Subject: coolant distribution unit for liquid-cooled server halls

Our new halls cool their servers with liquid. We need a floor-standing coolant distribution unit that stands in the rack row, pumps clean coolant round the servers and passes their heat to the building's water without mixing the two. We expect to take 200 a year.

It must carry 850 kW day and night. Building water arrives at up to 27 °C and 10 bar. The server coolant is water with 25% propylene glycol. It must leave at 32 °C or less, but never below the hall's dew point. The racks need 1300 l/min with 3 bar left for them, free of particles over 50 µm, and their loop may never see more than 8 bar. Power is one 400 V three-phase feed of 40 A.

The gap in the row is 1000 mm wide, between racks 1200 deep and 2000 high. Handles may stand 50 mm into the aisle. Site pipes come from above with DN100 PN16 flanges to EN 1092-1, two for each liquid, and must meet the unit below 2400 mm.

Losing one pump must not reduce the flow. Filters are changed from the 1200 mm front aisle, without tools once the door is open, while cooling goes on. The sides are closed by the neighbours, but the rear can be opened for repairs. Any leak inside must raise an alarm and end in a floor drain.

Two people place the unit without a crane. Please stay under 1000 kg dry, because above that our raised floor needs spreader plates.

The builder is a sheet-metal and pipework shop. It will buy no press tools or moulds for this, and has only two stainless pipe welders. Aim for a works cost of €45,000.

The designer's answer:

**Decisions**

1. **Flow, heat and pump size.** At 1300 l/min the coolant takes up about 86 kW per kelvin (21.7 l/s × 1.02 kg/l × 3.9 kJ/kg K), so 850 kW warms it by 10 K. With water at 27 °C and supply at 32 °C, the exchanger may lose 5 K. I choose a brazed plate exchanger rated 1000 kW at 4 K. The pump gives 1550 l/min at 5.2 bar. I allow 1.7 bar for losses inside the unit, which leaves 3.5 bar outside, and about 60 l/min for two minimum-flow hoses. Hydraulic power is 13.4 kW (0.0258 m³/s × 520 kPa), hence an 18.5 kW motor.

2. **Two complete lines, one running.** Two half-size pumps would lose part of the flow when one fails. One shared filter with a bypass would send dirty coolant to the servers during each change. So each full-size pump has its own check valve, ball valve, 25 µm filter and outlet valve. The price is that a pump is unavailable while its filter is open. One running pump also keeps the current near 30 A (19.2 kW / (1.73 × 400 V × 0.92)).

3. **Pumps on the floor, exchanger above.** Each pump is 918 long and 386 wide over its drive. Two side by side take 772 of the 894 between the post liners, so the 287 thick exchanger cannot stand beside them. Behind them, the suction elbows need the room. Upright above the filter lines, its 965 length would run from 1145 to 2110, past the roof at 1990. It therefore lies lengthwise, on two uprights at the far side. Putting the pumps on top instead would raise two 147 kg machines and cost suction head.

4. **Filters that open toward the aisle.** A vertical filter 706 long needs another 653 to draw its element. Above the drives, at 634, that reaches the roof and crosses the exchanger. The filters therefore lie flat, with their caps 105 behind the case front. Cap and element slide out 680, and the handle ends 611 into the aisle. A wing screw opens the clamp. The cap's ring seals on a face with 0.8 of squeeze, so a cap still under pressure weeps while the screw is in its thread. Under the filter a lever has no room to swing, so the ball valve has a 40:1 worm gear and closes in ten turns of a handwheel. The outlet valve lies out of reach and is motorised.

5. **Grooved pipe joints.** The mains have 54 joints. Flanged, each would be 220 across with eight bolts; a grooved coupling is 180 over its lugs with two. Welding them all would swamp two welders. Fittings are bought, which leaves seven welded spools with 14 butt welds, and two filter housings with six. The tube is 304 stainless, because rust would reach the servers' fine passages. At 10 bar its 2 mm wall carries 29 MPa (1 MPa × 114.3 / 4). The coupling groove is 2.1 deep, more than that wall, so each spool gets turned ends with a 6 mm wall. The riser's tube is 6 mm too, to carry the relief valve.

6. **A painted frame around stainless pipework.** The cost aim confines stainless mainly to wetted parts and the tray. The frame is S235 box section and folded 3 mm sheet, welded. A rolled-profile frame would need tools that the shop won't buy. One folded side panel fits either side.

7. **Pressure and leaks.** Three 8 l vessels are there for expansion, and a 7 bar relief valve sits on the supply riser. Whether 24 l is enough has to be worked out from the halls' coolant volume, which the buyer must give. A stainless tray, 1104 × 884 and 20 high, lies under the pipework. The suction valves reach 50 behind it, past the floor's sill, so a sloping lip over the sill leads drips from there into the tray. Its outlet stands 1.5 proud and the leak switches bridge at 0.5, so the alarm comes before the water runs off to the drain.

8. **Mains voltage behind a screwed cover.** The control box fills the upper front. Its 400 V devices are behind an inner cover; the open bay has only 24 V. A sensor by the door vents gives the dew point, and the controller raises the coolant set point above it. Motor fans draw air in through the door. Carrying off 2 kW at 15 K rise takes 0.11 m³/s, which leaves through 0.13 m² of rear slots at 0.8 m/s.

9. **Wheels for moving, feet for standing.** Four castors of 500 kg each carry the unit into the row, and 1205 kg puts about 301 kg on each. On an uneven floor two diagonal castors could carry nearly all of it, about 603 kg each, so the route must be flat. One sunken floor tile is enough for that, so castors rated above this load are needed before release; the load's exact size follows from the centre of gravity, and taller castors would change the plinth. Levelling feet then lift the castors off the floor.

**Making, at 200 a year**

- Plinth, posts, beams: sawn box section, MIG-welded, powder-coated. One wall thickness keeps the joints alike.
- Floor, liners, roof rails, panels, door: laser-cut and folded. Flanges must be long enough for the brake.
- Side rails and shelf: galvanised sheet, folded and screwed, with no welds to burn the zinc.
- Tray and pump rails: folded stainless, TIG-welded. Tray corners must close up for the weld. The tray's lip is a flat strip, welded on top of its rear wall.
- Spools: tube sawn and drilled, TIG-welded to turned ends, passivated.
- Filter shells: sawn tube. Their ferrules and caps are turned, for true seal faces.
- Door vents: punched aluminium with 8.5 mm hexagons at 10 pitch.
- Bought: pumps, exchanger, valves, fittings, couplings, flange adapters, vessels, filter elements, sensors, switchgear, hinges and latches.

**Assembly**

1. Weld and coat the frame; fit castors and feet.
2. Bring the tray in tilted through the front and bolt it from below with eight M10.
3. Bring in the exchanger, then slide in the pumps.
4. Couple up pipe runs on the bench and lift them in, broadly from the bottom up.
5. Lower in the pipe bar and clamp the risers.
6. Fit out the control box aside, lower it in and screw it to the posts.
7. Fit the side frame with its tank, then the vessels, hoses and filter elements.
8. Fit roof, flanges, far and rear panels, and door. The near panel follows after the pressure and electrical tests.

**Check against the brief**

The model doesn't yet have three changes needed here: it still has the 500 kg castors, no guards against jets, and a filler that is hard to reach.

- 850 kW at 32 °C: to be tested; the exchanger is rated 1000 kW at 4 K, and its vendor must confirm this.
- Above dew point: to be tested.
- 1300 l/min with 3 bar left: to be tested; the estimate is 1490 l/min with 3.5 bar.
- 50 µm: met, 25 µm elements.
- Loop under 8 bar: to be tested at full relief flow; the valve is set at 7.
- Building water at 10 bar: tube stress is low; the assembled loop is to be pressure-tested, with the coolant side open to show that no water crosses the exchanger's plates.
- 40 A feed: met, about 32 A with one motor at its full 18.5 kW and 2 kW of losses. The controls must not run both so.
- Row gap and rack line: met; 960 wide, 1200 deep, 2000 high, with the isolator knob 40 into the aisle.
- Flanges below 2400: met, 2162, with eight 18 mm holes on a 180 circle.
- One pump lost: met by the second line once it runs; the dip at changeover is to be tested.
- Filter change: to be tested. It is done from the aisle by hand. The isolator handle's interlock alone would hold the door while the mains is on, so the handle has a service release.
- Leaks: met for drips, missed for jets. The tray's rear edge is 58 from the unit's rear face, but a coupling bolt on the riser comes within 28 of that face and the suction valves' levers within 8. The lip ends at 6 (59.5 − 55 × 0.98), so it lies under them all. But a jet from a joint can strike a panel and run down it outside the tray. Guards that turn it back into the tray have to be worked out before release. So has the largest leak that the outlet, 17 in bore at its hose tail, can drain before the tray overflows.
- 1000 kg dry: missed, at about 1205 kg: 1175 as modelled, and 30 for the near panel, which the model leaves out. Pumps and exchanger alone are 477 kg. These sites need spreader plates. Question to the buyer, to be answered before release: can plates be laid under every unit and along its way in, or must 205 kg come off?
- Two people, no crane: missed, as one sunken tile can put about 603 kg on a 500 kg castor. The castor's load and height, and the plinth to suit, have to be worked out. The push by two people is then to be tested on a flat route.
- €45,000: not costed; suppliers' prices and shop hours must be added up before release. Bought fittings, a painted frame and the lack of press tools serve it.
- Two stainless pipe welders: not shown to be enough. 20 butt welds a unit make 4000 a year, besides sockets, tray and tank, so their hours must be reckoned as well.
- Other weak spots: the suction valves' levers and the strainer cover are reached from the rear, and the make-up tank's filler is about 500 in from there. A way to bring the filler within easy reach is still to be designed.

design.py (build123d, millimetres) builds the pieces and their assembly, and ends with product, the parts list, where each made piece names the folder of its shop programs. Its other words: bodies: what moves as one, the first standing still; joins: how the copies of a body hold; joints: a tree, each at 0 in the pose drawn; stops: copies that meet at the end of a range; cables: drawn only; order: each copy with the way it comes from, and how far; show: about six seconds of the product at work; yearly: how many are made in a year; spec: the ratings, loads, sizes and flows of such a product; tools: tool points with their payload. Part 1 of 4:

FILE: design.py
"""The far side panel, turned round, also fits the near side.
x runs from the rear to the door, y from the open side to the far side. Sheet pieces take their hole heights from the floor."""
from math import cos, radians, sin

from build123d import *


# ---- Frame
DEPTH, WIDTH, HEIGHT = 1200, 960, 2000
PLINTH_Z, PLINTH_H, PLINTH_W, FRAME_T = 70, 65, 50, 3
BASE_Z = PLINTH_Z + PLINTH_H
FLOOR_Z = BASE_Z + FRAME_T
BEARER_X = (400, 720, 960)
FOOT_XY, CASTOR_XY, FOOT_PLATE, FOOT_PLATE_Z, FOOT_PLATE_T = (76, 70), (150, 135), 130, 92, 20
FOOT_NUT_L = 32  # the lock nut reaches below the plinth, for a spanner
POST_L, POST_W, POST_H = 90, 30, HEIGHT - FRAME_T - BASE_Z
JAMB_X, JAMB_Y, LIP_X, LIP_SCREW_X, JAMB_SCREW_Y = 25, 56, 122, 106, 47
INNER_Y = POST_W + FRAME_T
SILL_H, TOP_RAIL_Z, ROOF_Z, ROOF_T, EAVE = 16, 1948, 1990, 2, 3
ROOF_SCREW_X, ROOF_SCREW_IN = (200, 600, 1000), 12
PANEL_T, PANEL_SCREW_Z = 2, (230, 560, 1110, 1870)
RAIL_HOLES_X, RAIL_HOLES_Z = (140, 292), 1965
TAP5, TAP6, TAP8, TAP10, TAP16, CLEAR5, CLEAR6, CLEAR10, CLEAR12 = 5, 6, 8, 10, 16, 5.5, 6.6, 11, 13.5
BOLT_HOLE = 12  # for M10 between weldments
CLINCH5, CLINCH6, RIVET_NUT, PAST_NUT = 6.4, 8.7, 7, 14  # holes for nuts in sheet, and to clear one

# ---- Side rails: lower edge, upper edge, screw heights
RAIL_T, RAIL_X, RAIL_FLANGE = 2.5, 95, 30
UPPER_RAIL, MIDDLE_RAIL, LOWER_RAIL = (1232, 1380, (1318, 1364)), (638, 707, (655, 688)), (417, 487, (434, 467))
STEP_X, STEP_Z, FAR_RAIL_RISE = 528, 778, 395
FAR_RAIL_Z = [z + FAR_RAIL_RISE for z in LOWER_RAIL[2]]
SLOT_X, SLOT_PITCH, SLOT = 578, 75, (7, 12)
STRUT_X, STRUT_W, STRUT_Z = 1031, 68, (688, 1250)
STRUT_SCREWS = [(STRUT_X + dx, z) for dx in (-18, 18) for z in STRUT_Z]
SPARE_HOLES = [(116, 1272), (280, 1358), (280, 1298), (361, 1358), (361, 1258), (381, 1312), (381, 1253), (600, 1262), (816, 1312), (816, 1253),
               (836, 1358), (836, 1258), (916, 1358), (916, 1298), (1082, 1272), *[(427 + 113 * i, z) for i in range(4) for z in (1331, 1356)]]
SHELF_X, SHELF_Z, SHELF_H, SHELF_SCREW_Y, SHELF_SCREW_Z, BRACKET_HOLE = (1098, 1168), 925, 23, 72, (945, 965), 14
SHELF_SCREWS = [(DEPTH - LIP_SCREW_X + 2 * BRACKET_HOLE, y, SHELF_Z) for y in (SHELF_SCREW_Y, WIDTH - SHELF_SCREW_Y)]

# ---- Tray and make-up tank
TRAY_X, TRAY_IN, TRAY_T, TRAY_H = 58, 38, 1.5, 20
TRAY_Z = FLOOR_Z + TRAY_T
DRIP_IN, DRIP_L, DRIP_SLOPE = 80, 55, 0.2  # the lip behind the tray
TRAY_OUTLET, LEAK_AT = (130, WIDTH / 2), ((85, 60), (1085, WIDTH - 58))
SKID_X, SKID_W, SKID_T, SKID_Z, STRIP_T, SKID_BOLT_X = (600, 1158), 70, 4, 169, 3, 1138
BOSS_X, BOSS_D, BOSS_L, BOSS_SPIGOT, BOSS_BEVEL = (670, 1003), 25, SKID_Z - SKID_T - TRAY_Z, 18, 1  # beside two bearers
STOP_X, STOP_T, TOE_L, TOE_W, SOLE_T, PUMP_PULL = 690, 8, 18, 30, 9, 300
GUIDE_X, GUIDE_Z, STRIP_X = (700, 1155), (145, 180), STOP_X + 2
WAND_X, WAND_L, WAND_D, WAND_T, WAND_Y, WAND_Z, WAND_RESTS = 190, 390, 32, 1.5, 85, 180, (205, 545)
TANK_X, TANK_L, TANK_W, TANK_Z, TANK_H, TANK_T, TANK_PORT, TANK_TOP_PORT = 130, 400, 70, 425, 255, 1.5, 100, 165
SADDLE_X, SADDLE_Z, SADDLE_T = 317, 565, 8
SADDLE_SCREWS = [(SADDLE_X + dx, SADDLE_Z + dz) for dx in (-100, 100) for dz in (-105, 105)]
FILL_PUMP_SCREWS = [(SADDLE_X + dx, 698) for dx in (-65, 65)]

# ---- Pipework: DN100 tube to ISO 1127, grooved ends to AWWA C606, flanges to EN 1092-1 DN100 PN16
PIPE_D, PIPE_WALL, BORE, GROOVE_D, GROOVE_AT, GROOVE_W, END_L = 114.3, 2, 102.3, 110.1, 15.9, 8.7, 60
R, RB = PIPE_D / 2, BORE / 2
COUPLING_R, COUPLING_W, GASKET_W, GASKET_T, GASKET_SQUEEZE = 72, 47, 24, 9, 1.1
FLANGE_D, FLANGE_T, FLANGE_PCD, FLANGE_HOLE, FLANGE_FACE, FLANGE_RAISED, SPOT_D, SPOT_DEEP, ADAPTER_L = 220, 24, 180, 18, 158, 2, 44, 2, 79
LONG, SHORT, BEND45 = 127, 108, 76  # centre to end of the grooved fittings
JOG = 2 * BEND45 * sin(radians(45))
NIPPLE_L, BUTTERFLY_L, BALL_L, CHECK_L, METER_L = 90, 116, 245, 67, 270
BALL_STEM, GEAR_X, GEAR_CENTRES, GEAR_RATIO, WORM_D, WHEEL_D, WHEEL_RIM, WHEEL_OUT = 24, (88, 128), 42, 40, 12, 125, 12, 110  # a ball valve's worm gear
PORT, PORT_CORE, PORT_PITCH, PORT_IN = 26.44, 24.6, 1.814, 14  # G 3/4 to ISO 228, and how far it is screwed in
SOCKET_D, SOCKET_L, SOCKET_DEEP, SOCKET_THREAD, SPIGOT_D, SPIGOT_L, SOCKET_BORE = 34, 30, 22, 18, 24.8, 3, 20
TAPPING, PROBE_L = SPIGOT_D + 0.2, 60
BLEED, BLEED_PITCH, BLEED_IN, BLEED_AT, BLEED_UP = 13.16, 1.337, 9, 73, 87  # G 1/4
MID_Y = WIDTH / 2
LINE_Y = (MID_Y - 2 * SHORT, MID_Y + 2 * SHORT)  # the two pump and filter lines
PUMP_X, PUMP_FOOT, PUMP_GAUGE, PUMP_OUT_X = 240, 160, 254, 415  # shaft height and foot gauge of an IEC 160 motor
PUMP_Z = SKID_Z + STRIP_T + PUMP_FOOT
SKID_Y = [(y + s * PUMP_GAUGE / 2, s) for y in LINE_Y for s in (-1, 1)]  # each rail, and its side of the pump
ANCHORS = [(x, y) for x in BOSS_X for y, _ in SKID_Y]
HEADER_X, FILTER_Z, FILTER_DROP, DISCHARGE_Z = 155, 1025, 133, 765
FILTER_X = HEADER_X + SHORT + BUTTERFLY_L
FILTER_IN = PUMP_OUT_X + SHORT + CHECK_L + BALL_L + LONG - FILTER_X
SHELL_D, SHELL_T, OUTLET_L, TEE_HALF, FERRULE_L, CAP_D, CAP_T, CAP_PLUG, BAND_AT, DRAIN_AT = 150, 2, 92, 95, 28, 167, 10, 12, 385, 188
SHELL_L, CAP_AT = FILTER_IN - TEE_HALF - OUTLET_L, FILTER_IN + TEE_HALF + FERRULE_L
CONE, BAND_W, LUG_T, END_PLAY = (38, 58), 20, 10, 3
BAND_X, BAND_EYE, STRAP_W, STRAP_T, STRAP_Z, STRAP_SLOT = FILTER_X + BAND_AT, 99, 40, 8, 1104, 8
SEAT_D, SEAT_L, SEAT_RING_D, RING_D, RING_CORD, RING_W, RING_SEAT_D = 108, 14, 100, 145, 4, 5.4, 156
RING_DEEP = 0.8 * RING_CORD
FILTER_PULL, ELEMENT_STUD, JAW_PIVOT, JAW_SWING, LUG_Z, PIVOT_L, KNUCKLE_T = 680, 10, 105, 22, (-13 - LUG_T, -13), 20, 9.65
ELEMENT_L = CAP_AT - CAP_PLUG - CONE[0] - END_PLAY
HANDLE_D, HANDLE_W, HANDLE_H, HANDLE_R = 8, 85, 36, 12
HX_X, HX_Z, HX_MARGIN, HX_STUB = (HEADER_X, 930), (1240, 1460), 95, 52  # port columns and rows
HX_Y, ROW_Y = MID_Y + SHORT, MID_Y - NIPPLE_L
HX_STUD_X, HX_STUD_Z, STAND_W, STAND_H, EAR, EAR_T = (HX_X[0] + 68, HX_X[1] - 68), (1200, 1500), 80, 25, 60, 8
TOP_Z, ROOF_SPOOL, ROOF_HOLE = 2083, 234, PIPE_D + 12
VALVE_LEG = 177
LONG_SPOOL = TOP_Z - HX_Z[1] - VALVE_LEG
STRAINER_L = TOP_Z - ROOF_SPOOL - HX_Z[1] - SHORT
SUCTION_Z = PUMP_Z + 2 * SHORT + BUTTERFLY_L
SUCTION_SPOOL = HX_X[1] - LONG - (PUMP_X + 2 * BEND45 + JOG)
RETURN_SPOOL = HX_Z[0] - SHORT - (SUCTION_Z + JOG + LONG)
RISER_Z = FILTER_Z - 2 * SHORT + LONG
RISER_SPOOL = TOP_Z - ROOF_SPOOL - 2 * BEND45 - JOG - RISER_Z
X, Y, Z = Vector(1, 0, 0), Vector(0, 1, 0), Vector(0, 0, 1)


def level(degrees):
    return Vector(cos(radians(degrees)), sin(radians(degrees)), 0)


TO_RISER, TO_FLANGE, HOSE_ANGLE, RELIEF_ANGLE = level(-98), level(-8), -25, -7
RISER = Vector(HEADER_X, MID_Y, 0) + TO_RISER * (SHORT + NIPPLE_L + LONG)
SUPPLY = RISER + TO_FLANGE * JOG
FLANGES = [(SUPPLY.X, SUPPLY.Y), (HX_X[0], ROW_Y), (HX_X[0] + SHORT + LONG, ROW_Y), (HX_X[1] - 2 * SHORT, ROW_Y)]
BYPASS_Z, BYPASS_AT, RELIEF_Z, HOSE_R, ORIFICE = (1098, 1019), (100, 160), 1310, 90, 6
CROWN_AT = (130, 215)  # air vent and expansion hose, on top of the suction pipe
BRANCH_D, BRANCH_T, BRANCH_R, BRANCH_START, BRANCH_OUT, BRANCH_UP = 25, 2.5, 45, R, 154, 92
STAY_Z, STAY_T, HANGER_Z, HANGER_T, UBOLT_SPAN, UBOLT_LEG = 1128, 10, 1922, 6, PIPE_D + 10, R + 30
BEAM_X, BEAM_Z, BAR_T, BAR_EAR, BAR_BOLT = (JAMB_X + STAND_H, 1010), 1940, 15, 30, (18, 24)  # the bar that anchors three risers
BAR_Y, BAR_Z = ROW_Y - R - BAR_T, BEAM_Z - STAND_W / 2
BAR_BOLTS = [(x, BEAM_Z + s * BAR_BOLT[1]) for x in (BEAM_X[0] + BAR_BOLT[0], BEAM_X[1] - BAR_BOLT[0]) for s in (-1, 1)]

# ---- Expansion set, in G 3/4 fittings to ISO 4144
SET_Y, SET_Z, VESSEL_X, VESSEL_PITCH, DROP = 140, 1413, 654, 221, 134
FIT, FIT_D, SMALL_D, SMALL_BORE, COCK_L, STEM_AT, UNION_L, HEX_L = 32, 36, 26.9, 18.9, 143, 122, 67, 10
VENT_AT = VESSEL_PITCH - 2 * FIT - HEX_L
VESSEL_D, VESSEL_H, REST_T = 200, 292, 6
STEM_CLAMP_Z, STEM_SCREW_Y, STEM_SCREW_DX, STEM_SPAN = 1470, 46, 30, FIT_D + 6

# ---- Control box
BOX_X, BOX_Z, BOX_T, FASCIA, BOX_SCREW_Z = (1040, 1168), (1205, 1946), 2, 52, (1222, 1600, 1915)
SHIM = 4  # the box is so much narrower than the frame
BOX_Y, BOX_FAR, BACK_X = INNER_Y + FRAME_T, WIDTH - INNER_Y - SHIM - FRAME_T, BOX_X[0] + BOX_T
OPENING, FASCIA_HOLES_Y = (BOX_Z[0] + FASCIA, BOX_Z[1] - FASCIA), (MID_Y - 24, MID_Y + 24)
COVER_X, COVER_T, DIVIDER_Y, COVER_STEP_Y, CLEAT = 1155, 1.5, 422, 392, 42
COVER_SCREWS = [(407, 1282 + 196 * i) for i in range(4)]
CLEAT_SCREWS = [(BOX_Y + 31, z) for z in (1320, 1830)]
ISOLATOR, BREAKER, STARTER_Y, STARTER_Z = (343, 1410), (305, 1777), (117, 178, 239), 1604
DUCT_W, DUCT_H, DUCT_Y, DIN_Y = 40, 120, (444, 645, 880), (545, 762)
DUCT_L, CROSS_DUCT_L = OPENING[1] - OPENING[0] - 2 * DUCT_W, DUCT_Y[2] - DUCT_Y[0] + DUCT_W
MID_BOX_Z = sum(OPENING) / 2
DIN_H, DIN_LONG, DIN_SHORT, DIN_SHORT_Y = 7.5, 540, 310, 237  # top-hat rail 35 x 7.5 to EN 60715
DIN_RAILS = [*[("Long DIN rail", y, MID_BOX_Z, Z, DIN_LONG) for y in DIN_Y],
             *[("Short DIN rail", DIN_SHORT_Y, z, Y, DIN_SHORT) for z in (ISOLATOR[1], STARTER_Z, BREAKER[1])]]
DIN_SCREWS = [Vector(BACK_X, y, z) + along * s * (length / 2 - 8) for _, y, z, along, length in DIN_RAILS for s in (-1, 1)]
WIRE_X, WIRE_Z, BUSH_D, BOX_EARTH, EARTH_Z = BACK_X + 40, 1700, 36, (250, 1300), 1750
GLAND_X, MAINS_Y, GLAND_Y, FIELD_Y, NUT_D, NUT_HOLE = 1090, 365, (120, 375), (450, 505, 560, 785, 840), 25, 25.4  # M25 x 1.5
INSERT = [(dx, dy) for dx in (-4, 4) for dy in (-4, 4)]  # the holes of a field gland

# ---- Door: sizes along it count from the hinge pin
HINGE, HINGE_Z, HINGE_OUT, HINGE_GAP, HINGE_SCREW, DOOR_OPEN = (DEPTH + 7, WIDTH - 33), (289, 1072, 1855), 7, 3, (-21, 30), 135
DOOR_W, DOOR_Z, DOOR_D, DOOR_T, FOAM_T = 891, (143, 1984), 22, 2, 20
LATCH_AT, LATCH_Z = 846, (416, 1068, 1720)
DISPLAY_AT, DISPLAY, POCKET_AT, POCKET = (363, 1600), (204, 106), (442, 711), (236, 320)
HANDLE_AT = (HINGE[1] - ISOLATOR[0], ISOLATOR[1])
VENT_AT_X, VENT_Z, VENT, VENT_CORNER = (220, 655), 338, 330, 50
ROOM_SENSOR_IN = 65  # behind the near jamb, level with the vents
MESH_T, MESH_LAP, MESH_TOP, MESH_HOLE, MESH_PITCH = 1, 10, 36, 8.5, 10
CUT = Mode.SUBTRACT


# ======== Features
def frame(at, z, x=None):
    return Plane(origin=at, z_dir=z, x_dir=x).location


def block(xs, ys, zs, mode=Mode.ADD, r=0, axis=Axis.Z):
    box = Solid.make_box(abs(xs[1] - xs[0]), abs(ys[1] - ys[0]), abs(zs[1] - zs[0]), Plane((min(xs), min(ys), min(zs))))
    add(box.fillet(r, box.edges().filter_by(axis)) if r else box, mode=mode)


def rod(at, way, d, length, mode=Mode.ADD):
    add(Solid.make_cylinder(d / 2, length, Plane(origin=at, z_dir=way)), mode=mode)


def holes(points, way, d, reach=8):
    add([Solid.make_cylinder(d / 2, 2 * reach, Plane(origin=Vector(p) - way * reach, z_dir=way)) for p in points], mode=CUT)


def hexagon(at, way, flats, length):
    with BuildPart() as p:
        with BuildSketch(Plane(origin=at, z_dir=way)):
            RegularPolygon(flats / 2, 6, major_radius=False)
        extrude(amount=length)
    add(p.part)


def turned(points, arc=360):
    """A profile of (radius, z), revolved about z."""
    with BuildPart() as p:
        with BuildSketch(Plane.XZ):
            Polygon(*points, align=None)
        revolve(axis=Axis.Z, revolution_arc=arc)
    return p.part


def folded(along, points, t, span, r=None):
    """Sheet folded square along an axis; points trace one face, and the metal lies to their left."""
    r, points = r or t, [Vector(p) for p in points]
    left = [Z.cross(b - a).normalized() for a, b in zip(points, points[1:])]
    other = [p + t * (a + b) for p, a, b in zip(points, [Vector()] + left, left + [Vector()])]
    outer = [a.cross(b).Z > 0 for a, b in zip(left, left[1:])]
    plane = {"x": Plane.YZ.offset(min(span)), "y": Plane.XZ.offset(-max(span)), "z": Plane.XY.offset(min(span))}[along]
    with BuildPart() as p:
        with BuildSketch(plane) as section:
            Polygon(*points, *other[::-1], align=None)
            for a, b, o in zip(points[1:], other[1:], outer):
                for corner, radius in ((a, r + t * o), (b, r + t * (not o))):
                    fillet(section.vertices().sort_by_distance(corner)[0], radius)
        extrude(amount=abs(span[1] - span[0]), dir=plane.z_dir)
    add(p.part)


def pan(xs, ys, h, t):
    """Four flanges rising from z = 0, which meet at the corners above a bend relief."""
    (x0, x1), (y0, y1), gap = xs, ys, 2.5 * t
    folded("y", [(x0, h), (x0, 0), (x1, 0), (x1, h)], t, (y0 + gap, y1 - gap))
    folded("x", [(y0, h), (y0, 0), (y1, 0), (y1, h)], t, (x0 + gap, x1 - gap))
    for y in (y0, y1 - t):
        block((x0, x1), (y, y + t), (3 * t, h))


def box_tube(w, h, length):
    with BuildPart() as p:
        with BuildSketch():
            RectangleRounded(w, h, 1.5 * FRAME_T)
            RectangleRounded(w - 2 * FRAME_T, h - 2 * FRAME_T, FRAME_T / 2, mode=CUT)
        extrude(amount=length)
    return p.part


def tube(d, wall, length):
    return turned([(d / 2 - wall, 0), (d / 2, 0), (d / 2, length), (d / 2 - wall, length)])


def groove(z=0, way=1):
    return [(r, z + way * a) for r, a in ((R, 0), (R, GROOVE_AT), (GROOVE_D / 2, GROOVE_AT), (GROOVE_D / 2, GROOVE_AT + GROOVE_W), (R, GROOVE_AT + GROOVE_W))][::way]


def stub(length):
    return turned([(RB, 0), *groove(), (R, length), (RB, length)])


def grooved_body(length, middle=(), inside=()):
    return turned([(RB, 0), *groove(), *middle, *groove(length, -1), (RB, length), *inside])


def octagon(size):
    a, b = size / 2, size / 2 - VENT_CORNER
    return [(a, -b), (a, b), (b, a), (-b, a), (-a, b), (-a, -b), (-b, -a), (b, -a)]


# ======== Frame
def plinth_tube(length):
    with BuildPart() as p:
        add(box_tube(PLINTH_W, PLINTH_H, length))
        split(bisect_by=Plane((-PLINTH_W / 2, 0, 0), z_dir=(-1, 0, 1)))
        split(bisect_by=Plane((-PLINTH_W / 2, 0, length), z_dir=(-1, 0, -1)))
    return p.part


def make_plinth_side():
    return plinth_tube(DEPTH)


def make_plinth_end():
    return plinth_tube(WIDTH)


def make_plinth_bearer():
    return box_tube(PLINTH_W, PLINTH_H, WIDTH - 2 * PLINTH_W)


def make_foot_plate():
    with BuildPart() as p:
        block((0, FOOT_PLATE), (0, FOOT_PLATE), (0, FOOT_PLATE_T))
        holes([(x - PLINTH_W, y - PLINTH_W, 0) for x, y in (FOOT_XY, CASTOR_XY)], Z, TAP16, FOOT_PLATE_T)
    return p.part


def make_floor():
    x, y = JAMB_X, POST_W
    with BuildPart() as p:
        folded("x", [(y, SILL_H), (y, 0), (WIDTH - y, 0), (WIDTH - y, SILL_H)], FRAME_T, (LIP_X + 3, DEPTH - LIP_X - 3))
        folded("y", [(x, SILL_H), (x, 0), (DEPTH - x, 0), (DEPTH - x, SILL_H)], FRAME_T, (JAMB_Y + 3, WIDTH - JAMB_Y - 3))
        holes(ANCHORS, Z, BOLT_HOLE)
        holes([TRAY_OUTLET], Z, SOCKET_D + 10)
    return p.part


def make_post():
    return box_tube(POST_L, POST_W, POST_H)


HINGE_HOLES = [(POST_L / 2 + HINGE_OUT + HINGE_SCREW[0], -POST_W / 2, z + s * HINGE_SCREW[1] - BASE_Z) for z in HINGE_Z for s in (-1, 1)]


def make_hinge_post():
    with BuildPart() as p:
        add(make_post())
        holes(HINGE_HOLES, Y, RIVET_NUT)
    return p.part


def make_post_cap():
    with BuildPart() as p:
        block((-POST_L / 2, POST_L / 2), (-POST_W / 2, POST_W / 2), (0, FRAME_T), r=1.5 * FRAME_T)
        holes([(0, 0, 0)], Z, 4)  # vent for welding
    return p.part


def make_left_liner():
    """The rebate of a post: a lip for rails and side panel, a jamb for door and rear panel."""
    nutted = {*UPPER_RAIL[2], *MIDDLE_RAIL[2], *LOWER_RAIL[2], *FAR_RAIL_Z, *SHELF_SCREW_Z, *PANEL_SCREW_Z}
    with BuildPart() as p:
        folded("z", [(JAMB_X, JAMB_Y), (JAMB_X, POST_W), (LIP_X, POST_W)], FRAME_T, (BASE_Z, ROOF_Z))
        holes([(LIP_SCREW_X, POST_W, z) for z in nutted], Y, CLINCH6)
        holes([(LIP_SCREW_X, POST_W, z) for z in BOX_SCREW_Z], Y, CLEAR6)
        holes([(JAMB_X, JAMB_SCREW_Y, z) for z in PANEL_SCREW_Z], X, CLINCH6)
    return p.part


def make_right_liner():
    return make_left_liner().mirror(Plane.YZ)


def make_roof_side_rail():
    with BuildPart() as p:
        folded("x", [(POST_W, TOP_RAIL_Z), (POST_W, ROOF_Z), (EAVE, ROOF_Z)], FRAME_T, (POST_L, DEPTH - POST_L))
        holes([(x, ROOF_SCREW_IN, ROOF_Z) for x in ROOF_SCREW_X], Z, CLINCH6)
        holes([(x, POST_W, RAIL_HOLES_Z) for x in RAIL_HOLES_X], Y, CLEAR5)
    return p.part


def make_roof_end_rail():
    with BuildPart() as p:
        folded("y", [(JAMB_X, TOP_RAIL_Z), (JAMB_X, ROOF_Z), (EAVE, ROOF_Z)], FRAME_T, (POST_W, WIDTH - POST_W))
    return p.part

def make_exchanger_stand():
    return box_tube(STAND_W, STAND_H, TOP_RAIL_Z - BASE_Z)


def make_stand_ear():
    with BuildPart() as p:
        block((-EAR / 2, EAR / 2), (-EAR / 2, EAR / 2), (0, EAR_T))
        holes([(0, 0, 0)], Z, CLEAR12)
    return p.part


def make_rear_beam():
    return box_tube(STAND_W, STAND_H, WIDTH - 2 * JAMB_Y)


def make_front_beam():
    return box_tube(STAND_W, STAND_H, WIDTH - 2 * POST_W)


def make_beam_ear():
    with BuildPart() as p:
        block((0, BAR_EAR), (-STAND_W / 2, STAND_W / 2), (-EAR_T / 2, EAR_T / 2))
        holes([(BAR_BOLT[0], s * BAR_BOLT[1], 0) for s in (-1, 1)], Z, TAP10)
    return p.part

BAR_HOLES = [(x, 0, z) for x, z in BAR_BOLTS] + [(x + s * UBOLT_SPAN / 2, 0, BEAM_Z) for x, _ in FLANGES[1:] for s in (-1, 1)]


def make_pipe_bar():
    with BuildPart() as p:
        block((BEAM_X[0] + 2, BEAM_X[1] - 2), (0, BAR_T), (BAR_Z, BAR_Z + STAND_W))
        holes(BAR_HOLES, Y, BOLT_HOLE, BAR_T)
    return p.part


def make_vessel_rest():  # the three vessels lean in it
    with BuildPart() as p:
        block((-VESSEL_PITCH - 75, VESSEL_PITCH + 75), (VESSEL_D / 4, BAR_Y + BAR_T / 2 - SET_Y), (-REST_T, 0))
        holes([(i * VESSEL_PITCH, 0, 0) for i in (-1, 0, 1)], Z, VESSEL_D + 1)
    return p.part


def filter_hanger(*outline):
    """A plate across the filter, from its eye at y = 0; the slot takes up the height of the pipework."""
    with BuildPart() as p:
        with BuildSketch(Plane.YZ):
            Polygon(*outline, align=None)
            with Locations((0, FILTER_Z + BAND_EYE)):
                SlotCenterToCenter(STRAP_SLOT, CLEAR10, rotation=90, mode=CUT)
        extrude(amount=STRAP_T, dir=-X)
    return p.part


def make_filter_strap():
    w, top = STRAP_W / 2, BAR_Z - REST_T
    return filter_hanger((-w, STRAP_Z), (w, STRAP_Z), (w, top), (-w, top))


def make_filter_arm():
    w, root, top = STRAP_W / 2, WIDTH - POST_W - LINE_Y[1], HX_Z[0] - HX_MARGIN - 3
    return filter_hanger((-w, STRAP_Z), (100, STRAP_Z), (root, top - 120), (root, top), (-w, top))


def make_riser_stay():
    with BuildPart() as p:
        block((INNER_Y - RISER.Y, 85), (-22, 22), (0, STAY_T))
        holes([(s * UBOLT_SPAN / 2, 0, 0) for s in (-1, 1)], Z, CLEAR10, STAY_T)
    return p.part


ROOF_SCREWS = [(x, y) for x in ROOF_SCREW_X for y in (ROOF_SCREW_IN, WIDTH - ROOF_SCREW_IN)]
HANGER_SCREWS = [(SUPPLY.X + dx, SUPPLY.Y - R - 28) for dx in (-55, 55)]


def make_roof():
    with BuildPart() as p:
        with BuildSketch():
            with Locations((DEPTH / 2, WIDTH / 2)):
                Rectangle(DEPTH - 2 * EAVE, WIDTH - 2 * EAVE)
                with GridLocations(DEPTH, WIDTH, 2, 2):
                    Rectangle(2 * POST_L + 2, 2 * POST_W + 2, mode=CUT)
        extrude(amount=ROOF_T)
        holes(FLANGES, Z, ROOF_HOLE)
        holes(ROOF_SCREWS + HANGER_SCREWS, Z, CLEAR6)
        holes([(GLAND_X, MAINS_Y)], Z, NUT_HOLE)
    return p.part


def make_pipe_bush():  # it steadies a pipe in the roof
    r = ROOF_HOLE / 2 + 0.2
    return turned([(R - 1.2, 0), (r, 0), (r, ROOF_T), (r + 6, ROOF_T), (r + 6, ROOF_T + 4), (R - 1.2, ROOF_T + 4)])


def make_side_panel():
    a, b, c, d = POST_L + 2, LIP_X + 2, DEPTH - LIP_X - 2, DEPTH - POST_L - 2
    passing = [*BOX_SCREW_Z, *SHELF_SCREW_Z, *FAR_RAIL_Z]
    with BuildPart() as p:
        folded("z", [(d, POST_W), (c, POST_W), (c, PANEL_T), (b, PANEL_T), (b, POST_W), (a, POST_W)], PANEL_T, (BASE_Z + 2, TOP_RAIL_Z - 2))
        for heights, size in ((PANEL_SCREW_Z, CLEAR6), (passing, PAST_NUT)):
            holes([(x, POST_W, z) for x in (LIP_SCREW_X, DEPTH - LIP_SCREW_X) for z in heights], Y, size)
        for low, high in ((LOWER_RAIL[0], LOWER_RAIL[1]), (MIDDLE_RAIL[0], STEP_Z), (BOX_SCREW_Z[0] - 10, UPPER_RAIL[1])):
            block((0, DEPTH), (POST_W - 8, POST_W), (low - 2, high + 2), CUT)  # room for the near side's rails and their screws
    return p.part


def make_rear_panel():
    a, b, c, d = POST_W + 2, JAMB_Y + 4, WIDTH - JAMB_Y - 4, WIDTH - POST_W - 2
    with BuildPart() as p:
        folded("z", [(JAMB_X, a), (JAMB_X, b), (PANEL_T, b), (PANEL_T, c), (JAMB_X, c), (JAMB_X, d)], PANEL_T, (BASE_Z + 2, TOP_RAIL_Z - 2))
        holes([(JAMB_X, y, z) for y in (JAMB_SCREW_Y, WIDTH - JAMB_SCREW_Y) for z in PANEL_SCREW_Z], X, CLEAR6)
        with Locations(frame((0, 640, 620), X, Y)), GridLocations(110, 16, 4, 44):  # the motors' air leaves here
            Box(95, 8, 10, mode=CUT)
    return p.part


def make_foot():
    with BuildPart() as p:
        top = FOOT_PLATE_Z + FOOT_PLATE_T
        add(turned([(0, 0), (36, 0), (39, 3), (39, 11), (36, 14), (18, 20), (11, 30), (TAP16 / 2, 32), (TAP16 / 2, top), (0, top)]))
        hexagon((0, 0, 28), Z, 19, 9)
    return p.part


def make_castor():
    with BuildPart() as p:
        rod((0, 0, 0), Z, TAP16, FOOT_PLATE_T)
        hexagon((0, 0, 0), -Z, 27, 6)
        rod((0, 0, -6), -Z, 60, 8)
        block((-22, 28), (-26, 26), (-40, -14), r=8, axis=Axis.Y)
        wheel = Solid.make_cylinder(32.5, 44, Plane((10, -22, -49.5), z_dir=Y))
        add(wheel.fillet(5, wheel.edges().filter_by(GeomType.CIRCLE)))
        block((-2, 22), (-26, 26), (-62, -30), r=10, axis=Axis.Y)
    return p.part


# ======== Side rails and shelf: the face on the posts' lips is y = 0
def rail_web(low, high, screws):
    block((RAIL_X, DEPTH - RAIL_X), (-RAIL_T, 0), (low, high))
    holes([(x, 0, z) for x in (LIP_SCREW_X, DEPTH - LIP_SCREW_X) for z in screws], Y, CLEAR6)


def rail_flange(z, up, span):
    section = [(RAIL_FLANGE - RAIL_T, z), (-RAIL_T, z), (-RAIL_T, z - up * 3 * RAIL_T)]
    folded("x", section[::up], RAIL_T, span)


def tie_slots(points):
    with Locations(*[(x, 0, z) for x, z in points]):
        Box(SLOT[0], 10, SLOT[1], mode=CUT)


STEM_X = (VESSEL_X - VESSEL_PITCH, VESSEL_X + VESSEL_PITCH)
STEM_SCREWS = [(x + s * STEM_SCREW_DX, STEM_SCREW_Y) for x in STEM_X for s in (-1, 1)]
FLANGE_SPAN, SHORT_SPAN = (LIP_X + 3, DEPTH - LIP_X - 3), (LIP_X + 3, STRUT_X - STRUT_W / 2 - 5)


def make_upper_rail():
    low, high, screws = UPPER_RAIL
    with BuildPart() as p:
        rail_web(low + 2 * RAIL_T, high - 2 * RAIL_T, screws)
        rail_flange(high, 1, SHORT_SPAN)
        rail_flange(low, -1, SHORT_SPAN)
        holes([(x, 0, z) for x, z in SPARE_HOLES], Y, 5.5)
        holes([(x, 0, z) for x, z in STRUT_SCREWS], Y, CLEAR6)
        holes([(x, y - POST_W, high) for x, y in STEM_SCREWS], Z, CLINCH6)
    return p.part


def make_middle_rail():
    low, high, screws = MIDDLE_RAIL
    with BuildPart() as p:
        rail_web(low, high - 2 * RAIL_T, screws)
        block((RAIL_X, STEP_X), (-RAIL_T, 0), (high - 10, STEP_Z - 2 * RAIL_T))
        rail_flange(STEP_Z, 1, (LIP_X + 3, STEP_X))
        rail_flange(high, 1, (STEP_X + 15, SHORT_SPAN[1]))
        tie_slots([(SLOT_X + i * SLOT_PITCH, z) for i in range(7) for z in screws][:-1])
        holes([(x, 0, z) for x, z in STRUT_SCREWS + SADDLE_SCREWS + FILL_PUMP_SCREWS], Y, CLEAR6)
        holes([(SADDLE_X + dx, 0, screws[1]) for dx in (-165, 165)], Y, 5.5)
    return p.part


def make_lower_rail():
    low, high, screws = LOWER_RAIL
    with BuildPart() as p:
        rail_web(low + 2 * RAIL_T, high, screws)
        rail_flange(low, -1, FLANGE_SPAN)
        tie_slots([(SLOT_X + i * SLOT_PITCH, z) for i in range(7) for z in screws])
        holes([(x, 0, z) for x, z in SADDLE_SCREWS], Y, CLEAR6)
    return p.part


def make_strut():
    w = STRUT_W / 2
    with BuildPart() as p:
        block((-w + 6, w - 6), (0, FRAME_T), (STRUT_Z[0] - 12, STRUT_Z[1] + 12))
        folded("z", [(-w, 25), (-w, 0), (w, 0), (w, 25)], FRAME_T, (MIDDLE_RAIL[1] + 3, BOX_Z[0] - 3))
        tie_slots([(x, 760 + i * SLOT_PITCH) for x in (-14, 14) for i in range(6)])
        holes([(x - STRUT_X, 0, z) for x, z in STRUT_SCREWS], Y, CLINCH6)
    return p.part


def make_shelf():
    with BuildPart() as p:
        folded("y", [(SHELF_X[1], SHELF_Z - SHELF_H), (SHELF_X[1], SHELF_Z), (SHELF_X[0] + 2 * RAIL_T, SHELF_Z)], RAIL_T, (JAMB_Y + 2, WIDTH - JAMB_Y - 2))
        folded("y", [(SHELF_X[0] + 10, SHELF_Z), (SHELF_X[0], SHELF_Z), (SHELF_X[0], SHELF_Z - SHELF_H)], RAIL_T, (100, WIDTH - 100))
        holes(SHELF_SCREWS, Z, CLEAR6)
    return p.part


def make_shelf_bracket():
    z = SHELF_Z - RAIL_T - FRAME_T
    with BuildPart() as p:
        folded("x", [(0, SHELF_SCREW_Z[1] + 12), (0, z), (55, z)], FRAME_T, (-25, 25))
        for x in (-BRACKET_HOLE, BRACKET_HOLE):
            holes([(x, 0, h) for h in SHELF_SCREW_Z], Y, CLEAR6)
            holes([(x, SHELF_SCREW_Y - INNER_Y, z)], Z, CLINCH6)
    return p.part


# ======== Tray, pumps and make-up set
def make_tray():  # its corners and their reliefs are TIG-welded tight; the bead is left out
    with BuildPart() as p:
        pan((TRAY_X, DEPTH - TRAY_IN), (TRAY_IN, WIDTH - TRAY_IN), TRAY_H, TRAY_T)
        holes(ANCHORS, Z, BOSS_SPIGOT + 0.2)
        holes([TRAY_OUTLET], Z, TAPPING)
    return p.part


def make_drip_lip():  # it catches what drips behind the tray, and ends just inside the tray's rear wall
    with BuildPart() as p:
        block((0, WIDTH - 2 * DRIP_IN), (-3, DRIP_L), (0, TRAY_T))
    return p.part


def make_pump_rail():
    w, h = SKID_W / 2, SKID_Z - TRAY_Z
    with BuildPart() as p:
        folded("x", [(w, -h), (w, 0), (-w, 0), (-w, -h)], SKID_T, (0, SKID_X[1] - SKID_X[0]), r=5)
        holes([(SKID_BOLT_X - SKID_X[0], 0, 0)], Z, CLEAR10)
    return p.part


def make_rail_boss():  # it takes the rail's load through the tray to the floor
    r = BOSS_SPIGOT / 2
    return turned([(TAP10 / 2, -TRAY_T), (r - BOSS_BEVEL, -TRAY_T), (r, BOSS_BEVEL - TRAY_T), (r, 0), (BOSS_D / 2, 0), (BOSS_D / 2, BOSS_L), (TAP10 / 2, BOSS_L)])


def make_pump_guide():
    with BuildPart() as p:
        block(GUIDE_X, (-SKID_T / 2, SKID_T / 2), GUIDE_Z, r=3, axis=Axis.Y)
    return p.part


def make_pump_stop():  # the pump's foot butts on it, with its toe under the bridge
    high = STRIP_T + SOLE_T + 0.2
    with BuildPart() as p:
        block((-STOP_T, 0), (-26, 26), (0, high + 11))
        block((-STOP_T, 0), (-TOE_W / 2 - 1, TOE_W / 2 + 1), (0, high), CUT)
    return p.part


def make_slide_strip():
    with BuildPart() as p:
        block((0, SKID_X[1] - STRIP_X), (-25, 25), (0, STRIP_T))
        holes([(SKID_BOLT_X - STRIP_X, 0, 0)], Z, CLEAR10)
    return p.part


def pump_sole():
    """It tapers to find the guides. The slackened bolt stops the pump at the end of the slot, before it can tip."""
    w = SKID_W / 2 - 1
    side = [(STOP_X - TOE_L, TOE_W / 2), (STOP_X, TOE_W / 2), (STOP_X, 22), (STOP_X + 40, w), (SKID_X[1], w)]
    with BuildPart() as p:
        with BuildSketch():
            Polygon(*[(x, -y) for x, y in side], *side[::-1], align=None)
            with Locations((SKID_BOLT_X - PUMP_PULL / 2, 0)):
                SlotCenterToCenter(PUMP_PULL, CLEAR10, mode=CUT)
        extrude(amount=SOLE_T)
        chamfer(p.faces().sort_by(Axis.X)[0].edges().sort_by(Axis.Z)[-1], 5)
    return p.part


def make_pump():
    """End-suction pump with its motor and drive; the origin is the middle of the suction mouth."""
    out, top = PUMP_OUT_X - PUMP_X, DISCHARGE_Z - SHORT - PUMP_Z
    with BuildPart() as p:
        with Locations(frame((0, 0, 0), X)):
            add(stub(50))
            add(turned([(0, 50), (110, 50), (110, 72), (75, 80), (75, 100), (135, 112), (160, 135), (165, 175), (160, 215), (130, 232), (145, 234), (145, 258),
                        (105, 275), (100, 385), (170, 400), (170, 422), (128, 445), (120, 490), (120, 770), (0, 770)]))
            with Locations((0, 0, 630)), PolarLocations(130, 40):
                Box(32, 4, 280)  # cooling fins
            with Locations((0, 0, 330)), PolarLocations(112, 4, start_angle=45):
                Box(40, 22, 150)
        block((770, 910), (-152, 152), (-148, 155), r=110, axis=Axis.X)  # fan cover
        fillet(p.faces().sort_by(Axis.X)[-1].edges(), 14)
        drive = Solid.make_box(425, 380, 150, Plane((480, -190, 152)))
        add(drive.fillet(28, drive.edges().filter_by(Axis.Z) + drive.edges().group_by(Axis.Z)[-1]))
        block((477, 908), (-193, 193), (226, 232), r=31)  # seam of the drive's lid
        block((520, 760), (-70, 70), (100, 153))
        with Locations((690, 0, 146)), GridLocations(42, 300, 9, 2):
            Box(5, 72, 14)
        for s in (-1, 1):
            add(Pos(-PUMP_X, s * PUMP_GAUGE / 2, -PUMP_FOOT) * pump_sole())
            block((520, 760), (s * 94, s * 115), (SOLE_T - PUMP_FOOT, -60))
            holes([(x, s * 105, 28 - PUMP_FOOT) for x in (570, 710)], Y, 14, 12)  # for the hooks of a puller
        rod((out, 0, 0), Z, 130, 215)
        rod((out, 0, 213), Z, 220, 36)
        add(frame((out, 0, top), -Z) * stub(80))
        rod((0, 0, 0), X, BORE, out + RB, CUT)
        rod((out, 0, 0), Z, BORE, top, CUT)
    return p.part


def make_wand():  # a dip tube for filling from a drum; the fill pump's suction hose plugs on its coupler
    return tube(WAND_D, WAND_T, WAND_L)


def make_wand_rest():
    with BuildPart() as p:
        folded("x", [(TRAY_Z - WAND_Z, 25), (TRAY_Z - WAND_Z, 0), (12, 0)], FRAME_T, (-24, 24))
        block((-WAND_D / 2 - 0.2, WAND_D / 2 + 0.2), (-WAND_D / 2, 40), (0, FRAME_T), CUT, r=WAND_D / 2)
    return p.part


def make_leak_switch():
    with BuildPart() as p:
        add(turned([(0, 0), (14, 0), (14, 4), (5, 6), (5, 20), (11, 22), (11, 50), (7, 54), (7, 100), (0, 100)]))
        block((-14, 14), (-5, 5), (0, 2.5), CUT)
        for x in (-8, 8):
            rod((x, 0, 0.5), Z, 2, 2)  # electrodes, which a film of 0.5 bridges
    return p.part


def make_room_sensor():  # it gives the dew point of the air that enters by the door
    with BuildPart() as p:
        block((-20, 20), (0, 22), (-35, 35), r=4, axis=Axis.Y)
        rod((0, 11, 35), Z, 10, 12)
        with Locations(frame((0, 22, -18), Y, X)), GridLocations(0, 6, 1, 4):
            Box(26, 2, 6, mode=CUT)
    return p.part


def make_hose_tail():  # it takes the site's hose from the tray to a floor drain
    with BuildPart() as p:
        port_plug(18)
        rod((0, 0, 10), Z, 26, 25)
        rod((0, 0, 22), X, 22, 50)
        rod((0, 0, 10), Z, 18, 22, CUT)
        rod((0, 0, 22), X, 17, 50, CUT)
    return p.part


def make_tank_half():
    h, w = TANK_H / 2, TANK_W / 2
    with BuildPart() as p:
        folded("x", [(0, h), (-w, h), (-w, -h), (0, -h)], TANK_T, (TANK_T - TANK_L / 2, TANK_L / 2 - TANK_T))
        holes([(s * TANK_TOP_PORT, 0, h) for s in (-1, 1)], Z, TAPPING)
    return p.part


def make_tank_end():
    with BuildPart() as p:
        block((-TANK_H / 2, TANK_H / 2), (-TANK_W / 2, TANK_W / 2), (0, TANK_T), r=2 * TANK_T)
    return p.part


def make_tank_port_end():
    with BuildPart() as p:
        add(make_tank_end())
        holes([(s * TANK_PORT, 0, 0) for s in (-1, 1)], Z, TAPPING)
    return p.part


def make_saddle():
    with BuildPart() as p:
        with BuildSketch():
            Rectangle(280, 236)
            with GridLocations(370, 0, 2, 1):
                Circle(89, mode=CUT)
            with Locations(*[(x - SADDLE_X, z - SADDLE_Z) for x, z in SADDLE_SCREWS]):
                Circle(TAP6 / 2, mode=CUT)
        extrude(amount=SADDLE_T)
    return p.part


def make_level_switch():
    with BuildPart() as p:
        port_plug()
        rod((0, 0, 10), Z, 14, 16)
        rod((0, 0, 0), -Z, 8, TANK_H)
        for z in (-105, 5 - TANK_H):  # the high float is wholly under the breather
            rod((0, 0, z), Z, 18, 25)
    return p.part


def make_fill_pump():
    with BuildPart() as p:
        block((-80, 80), (0, 12), (-10, 60))
        rod((-75, 42, 26), X, 64, 105)
        block((30, 75), (10, 74), (-6, 58), r=8, axis=Axis.X)
        for y in (28, 56):
            rod((75, y, 26), X, 12, 18)
        holes([(x - SADDLE_X, 0, 0) for x, _ in FILL_PUMP_SCREWS], Y, TAP6, 11)
    return p.part


# ======== Pipework: a fitting starts at its origin, heads along z, and turns or branches toward x
def make_grooved_end():
    return stub(END_L)


def make_nipple():
    return grooved_body(NIPPLE_L)

# For each spool: its length over both grooved ends, and its holes as (distance, angle, diameter).
SPOOLS = {"Short pipe": (ROOF_SPOOL, [(ROOF_SPOOL / 2, 0, TAPPING)]),
          "Long pipe": (LONG_SPOOL, [(LONG_SPOOL / 2, 0, TAPPING)]),
          "Suction pipe": (SUCTION_SPOOL, [*[(z, 0, TAPPING) for z in BYPASS_AT], *[(z, -45, TAPPING) for z in CROWN_AT]]),
          "Return pipe": (RETURN_SPOOL, []),
          "Riser pipe": (RISER_SPOOL, [*[(z - RISER_Z, HOSE_ANGLE, TAPPING) for z in BYPASS_Z], (RELIEF_Z - RISER_Z, RELIEF_ANGLE, BRANCH_D - 2 * BRANCH_T)])}


WALLS = {**dict.fromkeys(SPOOLS, PIPE_WALL), "Riser pipe": (PIPE_D - BORE) / 2}  # the riser is heavy, to carry the relief valve


def spool_pipe(name):
    length, taps = SPOOLS[name]
    with BuildPart() as p:
        add(tube(PIPE_D, WALLS[name], length - 2 * END_L))
        for z, angle, d in taps:
            rod((0, 0, z - END_L), level(angle), d, PIPE_D, CUT)
    return p.part


def make_short_pipe():
    return spool_pipe("Short pipe")


def make_long_pipe():
    return spool_pipe("Long pipe")


def make_suction_pipe():
    return spool_pipe("Suction pipe")


def make_return_pipe():
    return spool_pipe("Return pipe")


def make_riser_pipe():
    return spool_pipe("Riser pipe")

def make_flange():
    """Grooved flange adapter to EN 1092-1 DN100 PN16: 22 thick at the rim, 20 under the nuts."""
    back, rim = ADAPTER_L - FLANGE_T, ADAPTER_L - FLANGE_RAISED
    with BuildPart() as p:
        add(turned([(RB, 0), *groove(), (R, back), (FLANGE_D / 2, back), (FLANGE_D / 2, rim), (FLANGE_FACE / 2, rim), (FLANGE_FACE / 2, ADAPTER_L), (RB, ADAPTER_L)]))
        with Locations((0, 0, back)), PolarLocations(FLANGE_PCD / 2, 8, start_angle=22.5):
            Cylinder(FLANGE_HOLE / 2, 2 * FLANGE_T, mode=CUT)
            Cylinder(SPOT_D / 2, 2 * SPOT_DEEP, mode=CUT)
    return p.part


def make_socket():
    """Weld socket, G 3/4 inside; its spigot stands in the wall below z = 0."""
    floor, run_out = SOCKET_L - SOCKET_DEEP, SOCKET_L - SOCKET_THREAD
    return turned([(SOCKET_BORE / 2, -SPIGOT_L), (SPIGOT_D / 2, -SPIGOT_L), (SPIGOT_D / 2, 0), (SOCKET_D / 2, 0), (SOCKET_D / 2, SOCKET_L),
                   (PORT / 2, SOCKET_L), (PORT / 2, run_out), (PORT_CORE / 2, run_out), (PORT_CORE / 2, floor), (SOCKET_BORE / 2, floor)])


def make_relief_branch():
    with BuildPart() as p:
        with BuildLine():
            FilletPolyline((BRANCH_START, 0, 0), (BRANCH_OUT, 0, 0), (BRANCH_OUT, 0, BRANCH_UP), radius=BRANCH_R)
        with BuildSketch(Plane.YZ.offset(BRANCH_START)):
            Circle(BRANCH_D / 2)
            Circle(BRANCH_D / 2 - BRANCH_T, mode=CUT)
        sweep()
    return p.part


def elbow(centre, angle):
    tangent, way = 32, Vector(sin(radians(angle)), 0, cos(radians(angle)))
    radius = (centre - tangent) * (1 + way.Z) / way.X
    with BuildPart() as p:
        with BuildSketch(Plane((0, 0, tangent), x_dir=-X, z_dir=Z)):
            Circle(R)
            Circle(RB, mode=CUT)
        revolve(axis=Axis((radius, 0, tangent), Y), revolution_arc=angle)
        with Locations(Pos(), frame(Z * centre + way * centre, -way, Y)):
            add(stub(tangent))
    return p.part


def make_elbow():
    return elbow(LONG, 90)


def make_short_elbow():
    return elbow(SHORT, 90)


def make_half_elbow():
    return elbow(BEND45, 45)


def elbow_port(centre, angle):
    way = Vector(-cos(radians(angle)), 0, sin(radians(angle)))
    return Vector(centre - 32, 0, 32) + way * (centre - 32 + R + 16), way


ELBOW_PORTS = {"Port elbow": {"Sensor": elbow_port(LONG, 20), "Quick coupler": elbow_port(LONG, 45)}, "Drain elbow": {"Drain cock": elbow_port(SHORT, 20)}}


def ported(plain, name):
    with BuildPart() as p:
        add(plain)
        for at, way in ELBOW_PORTS[name].values():
            rod(at, -way, 16, 30, CUT)
            add(frame(at, -way, Y) * turned([(PORT / 2, 0), (SOCKET_D / 2, 0), (SOCKET_D / 2, 21), (8, 21), (8, 15), (PORT / 2, 15)]))
    return p.part


def make_port_elbow():
    return ported(make_elbow(), "Port elbow")


def make_drain_elbow():
    return ported(make_short_elbow(), "Drain elbow")


def make_tee():
    with BuildPart() as p:
        add(grooved_body(2 * SHORT))
        add(frame((SHORT, 0, SHORT), -X, Y) * stub(SHORT - 30))
        rod((0, 0, SHORT), X, PIPE_D, 31)
        rod((0, 0, 0), Z, BORE, 2 * SHORT, CUT)
        rod((0, 0, SHORT), X, BORE, SHORT, CUT)
    return p.part


def make_coupling_half():
    """Half of a rigid grooved coupling, with the head of one bolt and the nut of the other."""
    w, g, key, pocket = COUPLING_W / 2, GASKET_W / 2 + 2, GROOVE_AT + 0.3, R + GASKET_T - 2 * GASKET_SQUEEZE
    side = [(GROOVE_D / 2, w), (GROOVE_D / 2, key), (R, key), (R, g), (pocket, g)]
    with BuildPart() as p:
        for s in (-1, 1):
            block((s * 58, s * 90), (0, 26), (-17, 17), r=12, axis=Axis.Y)
        rod((0, 0, -w), Z, 2 * pocket + 2, COUPLING_W, CUT)
        add(turned([(COUPLING_R - 3, -w), (COUPLING_R, 3 - w), (COUPLING_R, w - 3), (COUPLING_R - 3, w), *side, *[(r, -z) for r, z in side[::-1]]], 180))
        hexagon((79, 26, 0), Y, 18, 11)
        rod((79, 37, 0), Y, 12, 8)
        rod((-79, 26, 0), Y, 20, 6)
    return p.part


def make_coupling_gasket():
    return Pos(0, 0, -GASKET_W / 2) * tube(PIPE_D + 2 * (GASKET_T - GASKET_SQUEEZE), GASKET_T, GASKET_W)


def valve_neck(foot):
    """Neck, stop plate and stem bore about x, for a lever that lies along z."""
    rod((foot, 0, 0), X, 32, 108 - foot)
    rod((108, 0, 0), X, 66, 6)
    block((114, 122), (10, 16), (18, 28))
    block((114, 122), (-28, -18), (-16, -10))
    rod((0, 0, 0), X, 14.2, 114, CUT)


def valve_lever():
    rod((0, 0, 0), X, 14, 124)
    block((114, 124), (-10, 10), (-10, 150), r=6, axis=Axis.X)


def butterfly_body(top):
    with BuildPart() as p:
        add(grooved_body(BUTTERFLY_L, [(R, 32), (68, 36), (68, BUTTERFLY_L - 36), (R, BUTTERFLY_L - 32)]))
        with Locations((0, 0, BUTTERFLY_L / 2)):
            rod((-60, 0, 0), -X, 34, 14)
            rod((0, 0, 0), -X, 14.2, 64, CUT)
            top(60)
    return p.part


def butterfly_disc(stem):
    with BuildPart() as p:
        Sphere(RB - 0.05)
        Box(BORE, 10, BORE, mode=Mode.INTERSECT)
        rod((0, 0, 0), -X, 14, 62)
        stem()
    return p.part


def make_butterfly_valve():
    return butterfly_body(valve_neck)


def make_butterfly_disc():
    return butterfly_disc(valve_lever)


def valve_actuator(foot):  # no arm reaches behind the filter, so the display shuts this valve
    rod((foot, 0, 0), X, 32, 108 - foot)
    block((108, 205), (-45, 45), (-45, 110), r=12, axis=Axis.X)
    rod((0, 0, 0), X, 14.2, 130, CUT)


def make_filter_valve():
    return butterfly_body(valve_actuator)


def make_filter_disc():
    return butterfly_disc(lambda: rod((0, 0, 0), X, 14, 130))


WORM = frame((sum(GEAR_X) / 2, 0, GEAR_CENTRES), -Y, X)


def make_ball_valve():  # a lever has no room to swing under the filter, so a worm gear with its own end stops turns the ball
    mid = BALL_L / 2
    with BuildPart() as p:
        add(grooved_body(BALL_L, [(R, 36), (80, mid - 45), (86, mid - 20), (86, mid + 20), (80, mid + 70), (R, BALL_L - 34)]))
        with Locations(Pos(0, 0, mid) * Rot(180, 0, 0)):
            Sphere(76, mode=CUT)
            rod((78, 0, 0), X, 60, GEAR_X[0] - 78)
            block(GEAR_X, (-40, 40), (-36, GEAR_CENTRES + 24), r=20, axis=Axis.X)
            rod((0, 0, 0), X, BALL_STEM + 0.2, GEAR_X[1], CUT)
            rod(WORM.position, -Y, WORM_D + 0.2, WHEEL_OUT, CUT)
    return p.part


def make_valve_ball():
    with BuildPart() as p:
        Sphere(75.9)
        rod((0, 0, 0), X, BALL_STEM, GEAR_X[1])
        block((GEAR_X[1] - 2, GEAR_X[1]), (-2, 2), (-BALL_STEM, BALL_STEM), CUT)  # this slot lies along the bore
        Cylinder(RB, 160, mode=CUT)
    return p.part


def make_valve_wheel():
    r = (WHEEL_D - WHEEL_RIM) / 2
    with BuildPart() as p:
        rod((0, 0, 0), Z, WORM_D, WHEEL_OUT)
        with Locations((0, 0, WHEEL_OUT)):
            Torus(r, WHEEL_RIM / 2)
            Cylinder(WORM_D, WHEEL_RIM)
            with PolarLocations(r / 2, 3):
                Box(r, 8, 5)
    return p.part


def make_check_valve():
    with BuildPart() as p:
        add(grooved_body(CHECK_L))
        block((-RB - 1, RB + 1), (-4, 4), (10, CHECK_L - 10))
    return p.part


PLUG_LIFT, VALVE_IN = 45, HX_Y - ROW_Y


def make_control_valve():
    seat = VALVE_IN - 58
    with BuildPart() as p:
        add(turned([(0, 0), *groove(), (R, seat - 30), (90, seat - 10), (90, seat + 110), (100, seat + 110), (100, seat + 126), (35, seat + 130), (35, seat + 145), (0, seat + 145)]))
        block((-85, 65), (-55, 55), (seat + 145, seat + 205), r=18)  # actuator
        add(frame((VALVE_LEG, 0, VALVE_IN), -X, Y) * stub(VALVE_LEG - 60))
        rod((0, 0, 0), Z, BORE, seat, CUT)
        rod((0, 0, seat), Z, 156, 112, CUT)
        rod((0, 0, VALVE_IN), X, BORE, VALVE_LEG, CUT)
        rod((0, 0, seat), Z, 16.2, 205, CUT)
    return p.part


def make_control_plug():
    z = VALVE_IN - 58 + PLUG_LIFT
    return turned([(0, z), (58, z), (58, z + 8), (14, z + 14), (14, z + 112 - PLUG_LIFT), (8, z + 112 - PLUG_LIFT), (8, z + 158), (0, z + 158)])


def make_flow_meter():
    with BuildPart() as p:
        add(grooved_body(METER_L, [(R, 40), (80, 44), (80, 62), (70, 66), (70, METER_L - 66), (80, METER_L - 62), (80, METER_L - 44), (R, METER_L - 40)]))
        block((66, 120), (-40, 40), (80, 170), r=12, axis=Axis.X)
    return p.part


def make_strainer():
    mid = STRAINER_L / 2
    with BuildPart() as p:
        add(grooved_body(STRAINER_L, [(R, 40), (88, 70), (88, STRAINER_L - 70), (R, STRAINER_L - 40)]))
        rod((RB + 12, 0, mid), X, 130, 45)
        rod((RB + 57, 0, mid), X, 170, 24)
        with Locations(frame((RB + 81, 0, mid), X)), PolarLocations(72, 6):
            hexagon((0, 0, 0), Z, 16, 7)
    return p.part
